Data hall installers need a side mounting bracket that carries plastic fibre raceway past posts and rack uprights. The raceway holds optical patch cords and must run level, though the steelwork is seldom straight. One support goes in every 900 mm. It is adjusted with common hand tools. The duct then goes in by hand, and can be freed with the cords still live. One kit must suit steelwork on its left or its right.

The duct is fixed: 105 mm over its walls and 119.5 mm over its side ribs. It stands on two floor ribs, 9 mm high, 3.5 mm thick and 75.5 mm overall. The side ribs' tops lie 18.5 mm above the floor ribs' feet.

The steelwork offers a flat upright face with two M6 fixings, one 51 mm above the other and 12 mm from a free edge. Past that edge the space is open. The installer supplies the fixings.

The hall is dry and heated. Anything that can burn must meet UL 94 V-0. We expect to sell 4,000 kits a year, as a mid-priced trade product. We have sheet-metal, welding, machining and assembly shops, and regular suppliers of castings, mouldings, extrusions, coatings, springs and hardware.

| Need | Target or limit |
|---|---|
| Height adjustment | 30 mm or more |
| Adjustment along the run | 25 mm or more |
| Adjustment to and from the steelwork | 20 mm or more |
| Stand-out from the steelwork's face | 190 mm at most |
| Depth below the duct's floor, for services | 35 mm at most |
| Drop of the outer edge at the normal 50 N | 2 mm at most |
| Greatest load (rating of another make's duct, 200 N/m) | 180 N, no slip or lasting set |
| Short upward pull on the duct | 100 N, duct stays in |
| Push to fit the duct | 80 N at most |
| Mass (twenty to a carton, carried up ladders) | 600 g at most |

**Design reasoning**

**What the cantilever has to carry**

The duct hangs beside the steelwork, so its weight bends everything behind it. I put the duct's centre 110 mm from the back of the support at the outermost setting. From there to the middle of a 4 mm upright is 108 mm, so 180 N gives 180 × 0.108 = 19.4 N·m. This moment sizes the steel. The normal 50 N gives 5.4 N·m and decides the sag.

**Three adjustments without a brace**

| Layout | Result |
|---|---|
| One angle bolted straight to the steelwork | Upright slots give height, but nothing moves along the run. |
| Angle with its upright hanging below the duct | On screw rows 51 mm apart, 30 mm of travel needs 87 mm of slots; only 35 mm is free. |
| Brace under the foot | Stiffer, but it also takes the room below the duct. |
| Angle rising behind the duct, clamped to a separate plate | All three adjustments fit. Chosen. |

The plate lies on the steelwork's face and reaches past its free edge. The angle bracket is clamped behind the overhanging end, where its nuts stand in open space. Turning the plate end for end suits steelwork on the other side.

The plate's slots are level and the bracket's are upright. Four M6 screws pass through the crossings, in a rectangle 24 × 51 mm. Two screws in each row keep the bracket from turning while they are slack. A 6 mm shank in a 47 mm slot gives 41 mm of height. The plate's 38 mm slots give 32 mm on the two fixings, 30 mm of it before the bracket meets the steelwork's edge.

A gusset in the bracket's corner would stiffen it, but the plate needs that space. At the highest setting the plate's lower edge is 12 mm above the foot's underside, only 4.5 mm above the end of the bend. So a rib, 3 mm thick and 8 mm deep, is welded to the outside instead. It runs down behind the upright, between the nuts, and 55 mm along under the foot, where it takes no more depth than the bolt's head.

**Setting the reach with the duct in place**

A screw driven from above would be hidden under the duct. I use an M12 bolt from below into a cage nut on the clip's floor, so one spanner does the job. The cage is 8.4 mm high and the duct's floor ribs are 9 mm, which leaves 0.6 mm.

A tongue under the clip, 40 mm long, runs in a 65 mm slot in the foot. It gives 25 mm of travel and keeps the clip square. The travel is inward only: at the outermost setting the centre of the duct's outer floor rib is already just 1 mm inside the foot's end.

At 25 N·m the bolt pulls about 25 / (0.2 × 0.012) = 10.4 kN. Through the cage's flanges that would fall on about 76 mm² of plastic, or 137 MPa, against a yield of about 55 MPa. Two steel keys pressed through the floor therefore carry the pull from nut to foot. A round sleeve would take the place of the cage's legs.

**One stiff jaw and one spring jaw**

Two equal latches would let the duct go straight down, but would double the push to about 100 N. Instead the outer jaw is a deep hook that overlaps its side rib by 6.75 mm. The duct is tilted in under it, and the other rib is pressed past a thin latch with a 30° ramp.

The latch is 2 mm thick and its catch sits 18.75 mm above the floor. The catch overlaps the rib by 1.75 mm.

- Strain: 1.5 × 2 × 1.75 / 18.75² = 1.5%.
- Side force: 2,400 × 40 × 2³ × 1.75 / (4 × 18.75³) = 51 N. On the ramp, with friction of 0.25, this takes a push of about 50 N.

Two low studs just outside the floor ribs, with 0.25 mm of play, locate the duct sideways. To free the duct, a screwdriver blade fits the 5.5 mm between latch lip and duct wall.

**Pieces at 4,000 kits a year**

A progressive die for the steel would not pay at this number; a simple mould for the clip does.

| Piece | Material | Process | What it asks of the shape |
|---|---|---|---|
| Angle bracket | S355MC, 4 mm, with a 3 mm rib, zinc plated | Laser cut, one press-brake bend, rib welded on, tumbled | 3.5 mm inside radius; webs of at least 4 mm; weld beads of 2 mm at most, clear of the nuts |
| Base plate | S355MC, 4 mm, zinc plated | Laser cut, tumbled | Round slot ends; webs of at least 4 mm |
| Duct clip | PC-ABS V0, black | Injection moulded | Opens across the width, so the lips are no undercut; 0.5° draft; one slide for sole, tongue and hollows |
| Limiter, 2 | C45 key, 4 × 4 × 12, DIN 6885 B | Bought | Pressed in, with 0.08 mm interference |
| Cage nut | M12, spring steel cage | Bought | Floor of 2.7 to 3.5 mm; I use 3.2 mm |
| Bolt, plain washer, lock washer | M12 × 20, steel | Bought | Tip 0.4 mm past the nut, below the cage's top |
| Screws, washers, serrated flange nuts, 4 each | M6 × 16, steel | Bought | Washers and flanges bridge the slots |

The flange nuts' teeth grip the upright, so the screws tighten from the front with one driver.

**Order of assembly**

1. Snap the cage nut into the clip from above and press in the limiters from below.
2. Set the clip on the foot, tongue in slot, latch toward the upright.
3. Fit the plain washer, lock washer and bolt from below.
4. Lay the plate on the upright's front, free end to the side needed. Add washers, screws and nuts.
5. On site, bolt the plate to the steelwork, set the height and tighten the screws, then set the reach and tighten the bolt, and snap in the duct.

**Check against the brief**

| Target | Verdict |
|---|---|
| Height, 30 mm | Met: 41 mm |
| Along the run, 25 mm | Met: 30 mm on the fixings |
| To and from the steelwork, 20 mm | Met: 25 mm |
| Stand-out, 190 mm | Met: 170 mm |
| Depth below the duct's floor, 35 mm | Met: 28.7 mm to the bolt head |
| Drop, 2 mm at 50 N | Met: about 1.2 mm worked out |
| 180 N, no slip or set | To be tested; see below |
| 100 N upward pull | To be tested |
| Push, 80 N | To be tested; about 50 N worked out |
| Mass, 600 g | Met as drawn: 585 g, without weld beads and zinc. Not yet shown for production: sheet 0.14 mm over its 4 mm would alone take the other 15 g, so a closer thickness tolerance must be agreed with the supplier, or the steel pieces lightened |
| Either side; UL 94 V-0 | Met by the reversible plate, and by the plastic if its grade is rated V-0 at 1.5 mm, the clip's thinnest wall, between the cage's window and the keys |
| Mid-priced | Not costed |

*Drop.* The worst case is the lowest setting, with 60 mm of free upright. Without the rib it would turn 5,400 × 60 / (205,000 × 143) = 0.011 rad, or 1.9 mm at the outer edge, and the foot's own bending would add about 1 mm. A 3 mm plate, 100 mm long and slid fully out, would twist by 5,400 × 60 / (79,000 × 504) = 0.008 rad, which adds 1.4 mm: about 4 mm in all. A 5 mm bracket would halve the bracket's share and still miss, and its extra 65 g would use up the mass limit.

The rib weighs only 27 g and brings the upright's turn down to 5,400 × 60 / (205,000 × 977) = 0.0016 rad, or 0.3 mm. Past the rib's end the foot turns 50 × 55² / (2 × 205,000 × 144) = 0.0026 rad, which with its sag under the load makes 0.3 mm at the outer edge; its ribbed part adds 0.1 mm. The plate is 4 mm thick and only 88 mm long, so it twists by 5,400 × 50 / (79,000 × 1,195) = 0.0029 rad, or 0.5 mm. Together that is about 1.2 mm.

*Greatest load.* Beside its slots the upright has 26.8 mm of width left, so without the rib the stress would be 19,440 × 6 / (26.8 × 4²) = 272 MPa against 355 MPa, a margin of only 1.3. With the rib it is 19,440 × 8.9 / 977 = 177 MPa, at the rib's edge, and the margin is 2. The plate is twisted because its fixings lie to one side. Its mean shear is moderate, but the 6 mm strips outside its slots also bend, and need a load test with the plate slid fully out.

*Slip.* The fixings can lie 62 mm to the side of the load, which drags each along its level slot with 180 × 62 / 51 = 219 N. Tightened to 5 N·m, each holds over 500 N. The instructions must give that torque.

*Upward pull.* I estimate up to 48 MPa in the clip's floor beside the nut, near yield. It is for short pulls only.

*Access.* With the bracket more than about 5 mm above its middle setting, the latch stands in front of the lower screws. They then need a bit ratchet in the 32 mm gap, so height is set before reach.

*Duct fit.* The latch has only 0.25 mm of play over the side rib. Sample ducts must be measured before the mould is cut.

design.py (build123d, millimetres) builds the pieces and their assembly, and ends with product, the parts list, where each made piece names the folder of its shop programs. Its other words: bodies: what moves as one, the first standing still; joins: how the copies of a body hold; joints: a tree, each at 0 in the pose drawn; after: joints that move first; holds_by: the pair that keeps a setting, or hand, or load; flexible: thin and springy; stops: copies that meet at the end of a range; order: each copy with the way it comes from, and how far; show: about six seconds of the product at work; stands: false if it is held, hung or bolted down; mounted: what a wall, door or bench holds; comes_out: pulls right out; along: threaded on before the wire is fixed; limbs: a latch, tab or flap that bends as part of its piece; carries: the load of its use; yearly: how many are made in a year; spec: the ratings, loads, sizes and flows of such a product.

FILE: design.py
"""Side mounting kit for 100 mm fibre raceway: base plate, angle bracket and snap-in duct clip."""
from math import radians, tan

from build123d import *


# Plate and bracket
CORNER_R = 1
ROW_PITCH = 51
COLUMN_PITCH = 24

# Base plate
PLATE_L, PLATE_H, PLATE_T = 88, 70, 4
PLATE_SLOT_L, PLATE_SLOT_PITCH = 38, 42
PLATE_SLOT_W = 7  # ISO 273 coarse clearance for M6

# Angle bracket
WIDTH, BRACKET_T = 40, 4
UPRIGHT_H, FOOT_L = 121, 147
BEND_R = 3.5  # wider than a sharp fold, which would crack the sheet
RIB_T, RIB_H = 3, 8  # welded to the outside of the bend, between the nuts
RIB_UPRIGHT_L, RIB_FOOT_L = 85, 55  # past the lower screws at the lowest setting, and short of the bolt's spanner
SLOTS_Z = 67.5  # middle of the upright's slots, over the foot's underside
UPRIGHT_SLOT_L = 47  # two to a column, the web between them
UPRIGHT_SLOT_W = 6.6  # ISO 273 medium clearance for M6
FOOT_SLOT_W = 13  # ISO 273 fine clearance for M12
REACH_TRAVEL = 25  # inward only, so that the duct's floor ribs always stand over the foot

DUCT_W, SIDE_RIB_SPAN = 105, 119.5  # over the walls, and over the side ribs
FLOOR_RIB_SPAN, FLOOR_RIB_T, FLOOR_RIB_H = 75.5, 3.5, 9  # the duct stands on these, clear of the cage nut
SIDE_RIB_TOP = 9.5  # over the underside of the duct's floor
DUCT_PLAY = 0.25  # at each stud and under each jaw

# Duct clip: one side rib is tilted in under the hook, the other is pressed down past the latch
REACH = 174
CLIP_L, CLIP_H = 128, 29
WALL, LATCH_T = 3.2, 2
ROOT_R, TIP_R, EDGE_R = 1.5, 1, 0.5
HOOK_GAP = 0.5  # to the duct's wall
CATCH = 1.75  # how far the latch's lip lies over the side rib
RAMP_DEPTH, RAMP_ANGLE = 3, 30
RELIEF_W, RELIEF_H, RELIEF_R = 1.5, 3, 0.6  # the lip is hollow underneath
STUD_D, STUD_H = 7, 2  # two studs outside the floor ribs take the duct's side loads
STUD_CORE_D = 3.5  # hollow underneath
DRAFT = 0.5  # each way from the mould's parting
SOLE_TRIM = 0.2  # takes the draft off the face that lies on the foot
TONGUE_L, TONGUE_W, TONGUE_H, TONGUE_T = 40, 12.6, 2.5, 1.8  # runs in the foot's slot and keeps the clip square
TONGUE_GAP = 18  # room for the cage's barbs
WINDOW_L, WINDOW_W = 14, 9.4  # for the legs of an M12 cage nut
BOLT_ROOM, WINDOW_R = 8.4, 0.5

# Limiters: two square keys, pressed through the floor, carry the bolt's pull from the nut straight to the foot
LIMITER_L, LIMITER_AF, LIMITER_CHAMFER = 12, 4, 0.2  # DIN 6885 B
LIMITER_GAP, LIMITER_PRESS = 12.4, 0.08

# Cage nut M12; it stands right on the clip's floor, without a gap
SQUARE_AF, SQUARE_H = 17, 6.6
CAGE_L, CAGE_W, CAGE_H, CAGE_T, CAGE_R = 20, 19, 8.4, 0.8, 1.4
CAGE_HOLE = 12.4
TAB_W, TAB_H, NOTCH = 8, 4, 0.8
LEG_W, BARB, BARB_H = 9, 0.6, 2.2

# Standard fasteners
SCREW_D, SCREW_PITCH, SCREW_L = 6, 1, 16  # ISO 7045, length
HEAD_D, HEAD_H, CROWN_R = 12, 4.6, 9
RECESS_D, RECESS_TIP, RECESS_H, RECESS_W = 7, 2, 3.6, 1.4
NUT_AF, NUT_H, FLANGE_D, FLANGE_T = 10, 6, 14.2, 1.1  # DIN 6923, whose teeth grip the upright in place of a spanner
WASHER_BORE, WASHER_D, WASHER_T = 6.4, 12, 1.6  # ISO 7089
BOLT_D, BOLT_PITCH, BOLT_L, BOLT_AF, BOLT_HEAD_H = 12, 1.75, 20, 18, 7.5  # ISO 4017, head
BOLT_WASHER_BORE, BOLT_WASHER_D, BOLT_WASHER_T = 13, 24, 2.5  # ISO 7089
LOCK_BORE, LOCK_D, LOCK_T, LOCK_SPLIT = 12.2, 21.1, 2.5, 0.6  # DIN 127 B, pressed flat

CLIP_X = REACH - CLIP_L / 2
FOOT_SLOT_X, FOOT_SLOT_L = CLIP_X - REACH_TRAVEL / 2, TONGUE_L + REACH_TRAVEL
FOOT_Z = BOLT_HEAD_H + LOCK_T + BOLT_WASHER_T
CLIP_Z = FOOT_Z + BRACKET_T
CATCH_Z = WALL + FLOOR_RIB_H + SIDE_RIB_TOP + DUCT_PLAY
HOOK_X, LIP_X = DUCT_W / 2 + HOOK_GAP, CATCH - SIDE_RIB_SPAN / 2
FRONT_X = BRACKET_T + PLATE_T
PLATE_Y, PLATE_Z = (PLATE_L - WIDTH) / 2, FOOT_Z + SLOTS_Z
SCREW_SPOTS = [(y * COLUMN_PITCH / 2, PLATE_Z + z * ROW_PITCH / 2) for z in (1, -1) for y in (-1, 1)]
STUD_SPOTS = [(x * ((FLOOR_RIB_SPAN + STUD_D) / 2 + DUCT_PLAY), 0) for x in (-1, 1)]
LIMITER_SPOTS = [(0, y * (LIMITER_GAP + LIMITER_AF) / 2) for y in (-1, 1)]
STANDING = (Align.CENTER, Align.CENTER, Align.MIN)
HANGING = (Align.CENTER, Align.CENTER, Align.MAX)


def make_base_plate():
    with BuildPart() as plate:
        with BuildSketch():
            RectangleRounded(PLATE_L, PLATE_H, CORNER_R)
            with GridLocations(PLATE_SLOT_PITCH, ROW_PITCH, 2, 2):
                SlotOverall(PLATE_SLOT_L, PLATE_SLOT_W, mode=Mode.SUBTRACT)
        extrude(amount=PLATE_T)
    return plate.part


def make_angle_bracket():
    with BuildPart() as bracket:
        with BuildSketch(Plane.XZ) as section:
            Polygon((0, 0), (FOOT_L, 0), (FOOT_L, BRACKET_T), (BRACKET_T, BRACKET_T),
                    (BRACKET_T, UPRIGHT_H), (0, UPRIGHT_H), align=None)
            fillet(section.vertices().sort_by_distance((BRACKET_T, BRACKET_T))[0], BEND_R)
            fillet(section.vertices().sort_by_distance((0, 0))[0], BEND_R + BRACKET_T)
        extrude(amount=WIDTH / 2, both=True)
        fillet(bracket.edges().filter_by(Axis.X).group_by(Axis.Z)[-1], CORNER_R)
        fillet(bracket.edges().filter_by(Axis.Z).group_by(Axis.X)[-1], CORNER_R)
        # Height slots
        with BuildSketch(Plane.YZ), Locations((0, SLOTS_Z)), GridLocations(COLUMN_PITCH, ROW_PITCH, 2, 2):
            SlotOverall(UPRIGHT_SLOT_L, UPRIGHT_SLOT_W, rotation=90)
        extrude(amount=BRACKET_T, mode=Mode.SUBTRACT)
        # Reach slot under the clip
        with BuildSketch(), Locations((FOOT_SLOT_X, 0)):
            SlotOverall(FOOT_SLOT_L, FOOT_SLOT_W)
        extrude(amount=BRACKET_T, mode=Mode.SUBTRACT)
        # Rib, let into the bend so that it joins all along
        with BuildSketch(Plane.XZ):
            Polygon((0, -RIB_H), (RIB_FOOT_L, -RIB_H), (RIB_FOOT_L, 0), (BEND_R + BRACKET_T, 0),
                    (0, BEND_R + BRACKET_T), (0, RIB_UPRIGHT_L), (-RIB_H, RIB_UPRIGHT_L), (-RIB_H, 0), align=None)
        extrude(amount=RIB_T / 2, both=True)
    return bracket.part


def make_duct_clip():
    end, bend_r = CLIP_L / 2, ROOT_R + WALL
    ramp_z = CLIP_H - RAMP_DEPTH / tan(radians(RAMP_ANGLE))
    corners = [  # x, z and radius
        (-end, -SOLE_TRIM, ROOT_R + LATCH_T), (end, -SOLE_TRIM, bend_r),
        # Hook
        (end, CLIP_H, bend_r), (HOOK_X, CLIP_H, bend_r), (HOOK_X, CATCH_Z, TIP_R), (HOOK_X + WALL, CATCH_Z, TIP_R),
        (HOOK_X + WALL, CLIP_H - WALL, ROOT_R), (end - WALL, CLIP_H - WALL, ROOT_R),
        # Floor
        (end - WALL, WALL, ROOT_R), (LATCH_T - end, WALL, ROOT_R),
        # Latch: a square catch under a ramp
        (LATCH_T - end, CATCH_Z + RELIEF_H, RELIEF_R), (LATCH_T + RELIEF_W - end, CATCH_Z + RELIEF_H, RELIEF_R),
        (LATCH_T + RELIEF_W - end, CATCH_Z, 0), (LIP_X, CATCH_Z, 0), (LIP_X, ramp_z, ROOT_R),
        (LIP_X - RAMP_DEPTH, CLIP_H, ROOT_R), (-end, CLIP_H, ROOT_R),
    ]
    with BuildPart() as clip:
        with BuildSketch(Plane.XZ) as section:
            Polygon(*[(x, z) for x, z, _ in corners], align=None)
            for x, z, radius in corners:
                if radius:
                    fillet(section.vertices().sort_by_distance((x, z))[0], radius)
        extrude(amount=WIDTH / 2)
        draft(clip.faces().filter_by(Axis.Y, reverse=True), Plane.XZ, DRAFT)
        fillet(clip.faces().sort_by(Axis.Y)[0].edges(), EDGE_R)
        mirror(about=Plane.XZ)
        split(bisect_by=Plane.XY)
        # Studs
        with Locations(*STUD_SPOTS):
            Cylinder(STUD_D / 2, WALL + STUD_H, align=STANDING)
        fillet(clip.edges(Select.LAST).group_by(Axis.Z)[-1], EDGE_R)
        # Tongue
        with BuildSketch():
            SlotOverall(TONGUE_L, TONGUE_W)
            offset(amount=-TONGUE_T, mode=Mode.SUBTRACT)
            Rectangle(TONGUE_GAP, TONGUE_W, mode=Mode.SUBTRACT)
        extrude(amount=-TONGUE_H)
        add(clip_cores(), mode=Mode.SUBTRACT)
    return clip.part


def clip_cores():
    """The hollows in the clip's floor."""
    with BuildPart() as cores:
        # Window for the cage's legs and the bolt
        with BuildSketch():
            RectangleRounded(WINDOW_L, WINDOW_W, WINDOW_R)
            Rectangle(BOLT_ROOM, LIMITER_GAP + LIMITER_AF)
        extrude(amount=WALL, taper=DRAFT)
        # Seats of the limiters
        with BuildSketch(), Locations(*LIMITER_SPOTS):
            RectangleRounded(LIMITER_L, LIMITER_AF - LIMITER_PRESS, LIMITER_CHAMFER)
        extrude(amount=WALL)
        with BuildSketch(), Locations(*STUD_SPOTS):
            Circle(STUD_CORE_D / 2)
        extrude(amount=WALL, taper=DRAFT)
    return cores.part


def make_limiter():
    with BuildPart() as limiter:
        Box(LIMITER_L, LIMITER_AF, LIMITER_AF, align=STANDING)
        chamfer(limiter.edges(), LIMITER_CHAMFER)
    return limiter.part


def make_nut_cage():
    leg_x = WINDOW_L / 2
    with BuildPart() as cage:
        with BuildSketch(Plane.XZ), Locations((0, CAGE_H / 2)):
            RectangleRounded(CAGE_L, CAGE_H, CAGE_R)
            RectangleRounded(CAGE_L - 2 * CAGE_T, CAGE_H - 2 * CAGE_T, CAGE_R - CAGE_T, mode=Mode.SUBTRACT)
        extrude(amount=CAGE_W / 2, both=True)
        Box(2 * (leg_x - CAGE_T), CAGE_W, CAGE_T, align=STANDING, mode=Mode.SUBTRACT)
        with Locations((0, 0, CAGE_H)):
            Cylinder(CAGE_HOLE / 2, CAGE_T, align=HANGING, mode=Mode.SUBTRACT)
            # Two tabs, bent down between notches, keep the nut in
            with GridLocations(0, CAGE_W - CAGE_T, 1, 2):
                Box(TAB_W, CAGE_T, TAB_H, align=HANGING)
            with GridLocations(TAB_W + NOTCH, CAGE_W, 2, 2):
                Box(NOTCH, 2 * CAGE_R, CAGE_T, align=HANGING, mode=Mode.SUBTRACT)
        # Two legs hook under the clip's floor, in the foot's slot; their barbs are bent from the strip
        with BuildSketch(Plane.XZ):
            Polygon((leg_x, 0), (leg_x - CAGE_T, 0), (leg_x - CAGE_T, -WALL - BARB_H), (leg_x - CAGE_T / 2, -WALL - BARB_H),
                    (leg_x + BARB, -WALL), (leg_x, -WALL), align=None)
            mirror(about=Plane.YZ)
        extrude(amount=LEG_W / 2, both=True)
    return cage.part


def make_square_nut():
    with BuildPart() as nut:
        Box(SQUARE_AF, SQUARE_AF, SQUARE_H, align=STANDING)
        Hole(BOLT_D / 2)
    return nut.part


def hexagon(across_flats, height):
    with BuildPart() as blank:
        Cylinder(0.6 * across_flats, height, align=STANDING)
        chamfer(blank.edges().filter_by(GeomType.CIRCLE), 0.09 * across_flats)
        with BuildSketch():
            RegularPolygon(across_flats / 2, 6, major_radius=False)
        extrude(amount=height, mode=Mode.INTERSECT)
    return blank.part


def make_nut():
    with BuildPart() as nut:
        add(hexagon(NUT_AF, NUT_H))
        Cylinder(FLANGE_D / 2, FLANGE_T, align=STANDING)
        Hole(SCREW_D / 2)
    return nut.part


def make_clip_bolt():
    with BuildPart() as bolt:
        add(hexagon(BOLT_AF, BOLT_HEAD_H))
        Cylinder(BOLT_D / 2, BOLT_L, align=HANGING)
        chamfer(bolt.edges().sort_by(Axis.Z)[0], BOLT_D / 20)
    return bolt.part


def make_screw():
    with BuildPart() as screw:
        Cylinder(HEAD_D / 2, HEAD_H, align=STANDING)
        with Locations((0, 0, HEAD_H)):
            Sphere(CROWN_R, align=HANGING, mode=Mode.INTERSECT)
        Cylinder(SCREW_D / 2, SCREW_L, align=HANGING)
        chamfer(screw.edges().sort_by(Axis.Z)[0], SCREW_D / 10)
        # Cross recess
        for plane in (Plane.XZ, Plane.YZ):
            with BuildSketch(plane):
                Polygon((-RECESS_D / 2, HEAD_H), (-RECESS_TIP / 2, HEAD_H - RECESS_H),
                        (RECESS_TIP / 2, HEAD_H - RECESS_H), (RECESS_D / 2, HEAD_H), align=None)
            extrude(amount=RECESS_W / 2, both=True, mode=Mode.SUBTRACT)
    return screw.part


def make_washer(bore=WASHER_BORE, outside=WASHER_D, thickness=WASHER_T):
    with BuildPart() as washer:
        Cylinder(outside / 2, thickness, align=STANDING)
        Hole(bore / 2)
    return washer.part


def make_bolt_washer():
    return make_washer(BOLT_WASHER_BORE, BOLT_WASHER_D, BOLT_WASHER_T)


def make_lock_washer():
    with BuildPart() as washer:
        add(make_washer(LOCK_BORE, LOCK_D, LOCK_T))
        with Locations((LOCK_D / 2, 0)):
            Box(LOCK_D, LOCK_SPLIT, LOCK_T, align=STANDING, mode=Mode.SUBTRACT)
    return washer.part


if __name__ == "__main__":
    limiter, screw, washer, nut = make_limiter(), make_screw(), make_washer(), make_nut()
    assembly = Compound(children=[
        Location((BRACKET_T, PLATE_Y, PLATE_Z), (90, 90, 0)) * make_base_plate(),  # Base plate-1
        Location((0, 0, FOOT_Z)) * make_angle_bracket(),  # Angle bracket-1
        Location((CLIP_X, 0, CLIP_Z)) * make_duct_clip(),  # Duct clip-1
        *[Location((CLIP_X + x, y, CLIP_Z)) * limiter for x, y in LIMITER_SPOTS],  # Limiter
        Location((CLIP_X, 0, CLIP_Z + WALL)) * make_nut_cage(),  # Nut cage-1
        Location((CLIP_X, 0, CLIP_Z + LIMITER_AF)) * make_square_nut(),  # Square nut-1
        Location((CLIP_X, 0, BOLT_HEAD_H + LOCK_T)) * make_bolt_washer(),  # Bolt washer-1
        Location((CLIP_X, 0, BOLT_HEAD_H), (0, 0, 90)) * make_lock_washer(),  # Lock washer-1
        Location((CLIP_X, 0, BOLT_HEAD_H), (180, 0, 0)) * make_clip_bolt(),  # Clip bolt-1
        *[Location((FRONT_X + WASHER_T, y, z), (0, 90, 0)) * screw for y, z in SCREW_SPOTS],  # Screw
        *[Location((FRONT_X, y, z), (0, 90, 0)) * washer for y, z in SCREW_SPOTS],  # Washer
        *[Location((0, y, z), (0, -90, 0)) * nut for y, z in SCREW_SPOTS],  # Nut
    ])

CAGE_NUT = "cage nut M12, class 8, for a 14 mm hole, grip 2.7 to 3.5"
STEEL = "structural steel S355"
STEEL_GRADE = "S355MC to EN 10149-2"  # the cold-forming grade, which bends at half a thickness
PLASTIC = "PC-ABS V0"
PLATED = "#9c8a6c zinc steel"  # zinc with a tinted passivation
SCREWS, WASHERS, NUTS = ([f"{name}-{n}" for n in range(1, 5)] for name in ("Screw", "Washer", "Nut"))
LIMITERS = ["Limiter-1", "Limiter-2"]
SCREW_TURNS = [f"screw {n}" for n in range(1, 5)]
HALF_TURN = 180
SCREW_OUT, BOLT_OUT = 8 * 360, 5 * 360  # until the thread lets go
SLACK, TIGHT = dict.fromkeys(SCREW_TURNS, HALF_TURN), dict.fromkeys(SCREW_TURNS, 0)
HEIGHT_TRAVEL = (UPRIGHT_SLOT_L - SCREW_D) / 2
ALONG_RANGE = [PLATE_Y - PLATE_SLOT_PITCH / 2 + way * (PLATE_SLOT_L - COLUMN_PITCH - SCREW_D) / 2 for way in (-1, 1)]
LATCH_SWING = 8  # about 25 N on its top draws the lip 2.4 back, clear of the rib; the duct then tilts out of the hook
WORKING_LOAD, GREATEST_LOAD = 50, 180
LIFT = 100  # a short pull on the duct, shared by hook and latch

product = {
    "name": "Fibre raceway side mounting kit",
    "yearly": 4000,
    "pieces": {
        "Base plate": {"folder": "base_plate", "material": STEEL, "finish": PLATED},
        "Angle bracket": {"folder": "angle_bracket", "material": STEEL, "finish": PLATED},
        "Duct clip": {"folder": "duct_clip", "material": PLASTIC, "finish": "black plastic"},
        "Limiter": {"bought": "square-ended parallel key DIN6885 B 4 x 4 x 12, steel C45", "material": "steel C45", "finish": "bright steel"},
        "Nut cage": {"bought": CAGE_NUT, "material": "spring steel", "finish": "zinc steel", "flexible": True},
        "Square nut": {"bought": CAGE_NUT, "material": "steel, class 8", "finish": "zinc steel",
                       "threads": [{"male": False, "d": BOLT_D, "pitch": BOLT_PITCH, "from": [0, 0, 0], "to": [0, 0, SQUARE_H]}]},
        "Clip bolt": {"bought": "ISO4017 M12x20"},
        "Bolt washer": {"bought": "ISO7089 M12"},
        "Lock washer": {"bought": "spring lock washer M12, DIN 127 B, 12.2 x 21.1 x 2.5", "material": "zinc steel", "finish": "zinc steel"},
        "Screw": {"bought": "ISO7045 M6x16"},
        "Washer": {"bought": "ISO7089 M6"},
        "Nut": {"bought": "serrated flange nut M6, class 8, zinc plated, DIN 6923", "material": "steel, class 8", "finish": "zinc steel",
                "threads": [{"male": False, "d": SCREW_D, "pitch": SCREW_PITCH, "from": [0, 0, 0], "to": [0, 0, NUT_H]}]},
    },
    "bodies": {
        "plate": ["Base plate-1"],
        "clamps": WASHERS + NUTS,
        **{turn: [screw] for turn, screw in zip(SCREW_TURNS, SCREWS)},
        "bracket": ["Angle bracket-1"],
        "clip": ["Duct clip-1", *LIMITERS, "Nut cage-1", "Square nut-1", "Bolt washer-1", "Lock washer-1"],
        "bolt": ["Clip bolt-1"],
    },
    "joins": [["Nut cage-1", "Duct clip-1", "snap"], *[[key, "Duct clip-1", "press"] for key in LIMITERS]],
    "joints": [
        {"name": "along", "type": "slide", "on": "plate", "moves": "clamps", "at": [BRACKET_T, 0, PLATE_Z], "axis": [0, 1, 0],
         "range": ALONG_RANGE, "after": SLACK, "holds_by": ["Washer-1", "Base plate-1"]},
        # Tightened to 5 N m before the reach is set; with the bracket high, the lower two take a bit ratchet
        *[{"name": turn, "type": "screw", "on": "clamps", "moves": turn, "at": [0, y, z], "axis": [1, 0, 0],
           "pitch": SCREW_PITCH, "range": [0, SCREW_OUT], "comes_out": True} for turn, (y, z) in zip(SCREW_TURNS, SCREW_SPOTS)],
        {"name": "height", "type": "slide", "on": "clamps", "moves": "bracket", "at": [BRACKET_T, 0, PLATE_Z], "axis": [0, 0, 1],
         "range": [-HEIGHT_TRAVEL, HEIGHT_TRAVEL], "after": SLACK, "holds_by": ["Base plate-1", "Angle bracket-1"]},
        {"name": "reach", "type": "slide", "on": "bracket", "moves": "clip", "at": [CLIP_X, 0, CLIP_Z], "axis": [1, 0, 0],
         "range": [-REACH_TRAVEL, 0], "after": {"bolt": HALF_TURN}, "holds_by": ["Limiter-1", "Angle bracket-1"]},
        # Tightened to 25 N m: 10 kN, or 210 MPa between nut and limiters; the cage only keeps the plastic down
        {"name": "bolt", "type": "screw", "on": "clip", "moves": "bolt", "at": [CLIP_X, 0, FOOT_Z], "axis": [0, 0, -1],
         "pitch": BOLT_PITCH, "range": [0, BOLT_OUT], "comes_out": True},
    ],
    "limbs": [
        {"name": "latch", "of": "Duct clip-1", "box": [[-CLIP_L, -WIDTH, WALL + ROOT_R], [LIP_X + 1, WIDTH, CLIP_H + 1]],
         "at": [CLIP_X + (LATCH_T - CLIP_L) / 2, 0, CLIP_Z + WALL + ROOT_R], "axis": [0, -1, 0], "range": [0, LATCH_SWING]},
    ],
    "stops": [
        *[{"joint": "along", "at": at, "between": [screw, "Base plate-1"]} for at, screw in zip(2 * ALONG_RANGE, SCREWS)],
        *[{"joint": "height", "at": way * HEIGHT_TRAVEL, "between": ["Angle bracket-1", "Screw-1"]} for way in (-1, 1)],
        *[{"joint": "reach", "at": at, "between": ["Duct clip-1", "Angle bracket-1"]} for at in (-REACH_TRAVEL, 0)],
    ],

    "order": [
        {"put": ["Angle bracket-1"]},
        {"group": "clip", "steps": [
            {"put": ["Duct clip-1"]},
            {"put": ["Nut cage-1", "Square nut-1"], "from": [0, 0, 1], "travel": 30},
            {"put": LIMITERS, "from": [0, 0, -1], "travel": 10},
        ]},
        {"put": ["@clip"], "from": [0, 0, 1], "travel": 30},
        {"put": ["Bolt washer-1"], "from": [0, 0, -1], "travel": 20},
        {"put": ["Lock washer-1"], "from": [0, 0, -1], "travel": 20},
        {"put": ["Clip bolt-1"], "from": [0, 0, -1], "travel": 30},
        {"put": ["Base plate-1"], "from": [1, 0, 0], "travel": 30},
        {"put": WASHERS, "from": [1, 0, 0], "travel": 20},
        {"put": SCREWS, "from": [1, 0, 0], "travel": 30},
        {"put": NUTS, "from": [-1, 0, 0], "travel": 20},
    ],
    "show": [
        {"move": {**SLACK, "bolt": HALF_TURN}, "seconds": 0.7},
        {"move": {"height": 20}, "seconds": 0.8},
        {"move": {"height": -20}, "seconds": 1.1},
        {"move": {"along": 6, "reach": -REACH_TRAVEL}, "seconds": 0.9},
        {"move": {"along": 0, "height": 0, "reach": 0}, "seconds": 1},
        {"move": {**TIGHT, "bolt": 0}, "seconds": 0.7},
        {"move": {"latch": LATCH_SWING}, "seconds": 0.5},
        {"move": {"latch": 0}, "seconds": 0.3},
    ],
    "carries": [{"on": ["Duct clip-1"], "newtons": WORKING_LOAD}],
    "stands": False,
    "mounted": ["Base plate-1"],  # by two M6 fixings that are not in the kit, on which it slides until they are tight

    "spec": {
        "size": [RIB_H + REACH, PLATE_L, FOOT_Z + UPRIGHT_H],
        "grams": 585,
        "mates": [["Base plate-1", f"holes {ROW_PITCH}"]],  # two level slots, one above the other
        "loads": [
            # The duct's whole weight on the bracket, and the half of it that stands on the outer floor rib
            {"on": "Duct clip-1", "newtons": GREATEST_LOAD, "way": [0, 0, -1], "at": [CLIP_X, 0, CLIP_Z + WALL]},
            {"on": "Duct clip-1", "newtons": GREATEST_LOAD / 2, "way": [0, 0, -1],
             "at": [CLIP_X + (FLOOR_RIB_SPAN - FLOOR_RIB_T) / 2, 0, CLIP_Z + WALL]},
            *[{"on": "Duct clip-1", "newtons": LIFT / 2, "way": [0, 0, 1], "at": [CLIP_X + x, 0, CLIP_Z + CATCH_Z]} for x in (LIP_X, HOOK_X)],
        ],
    },
}
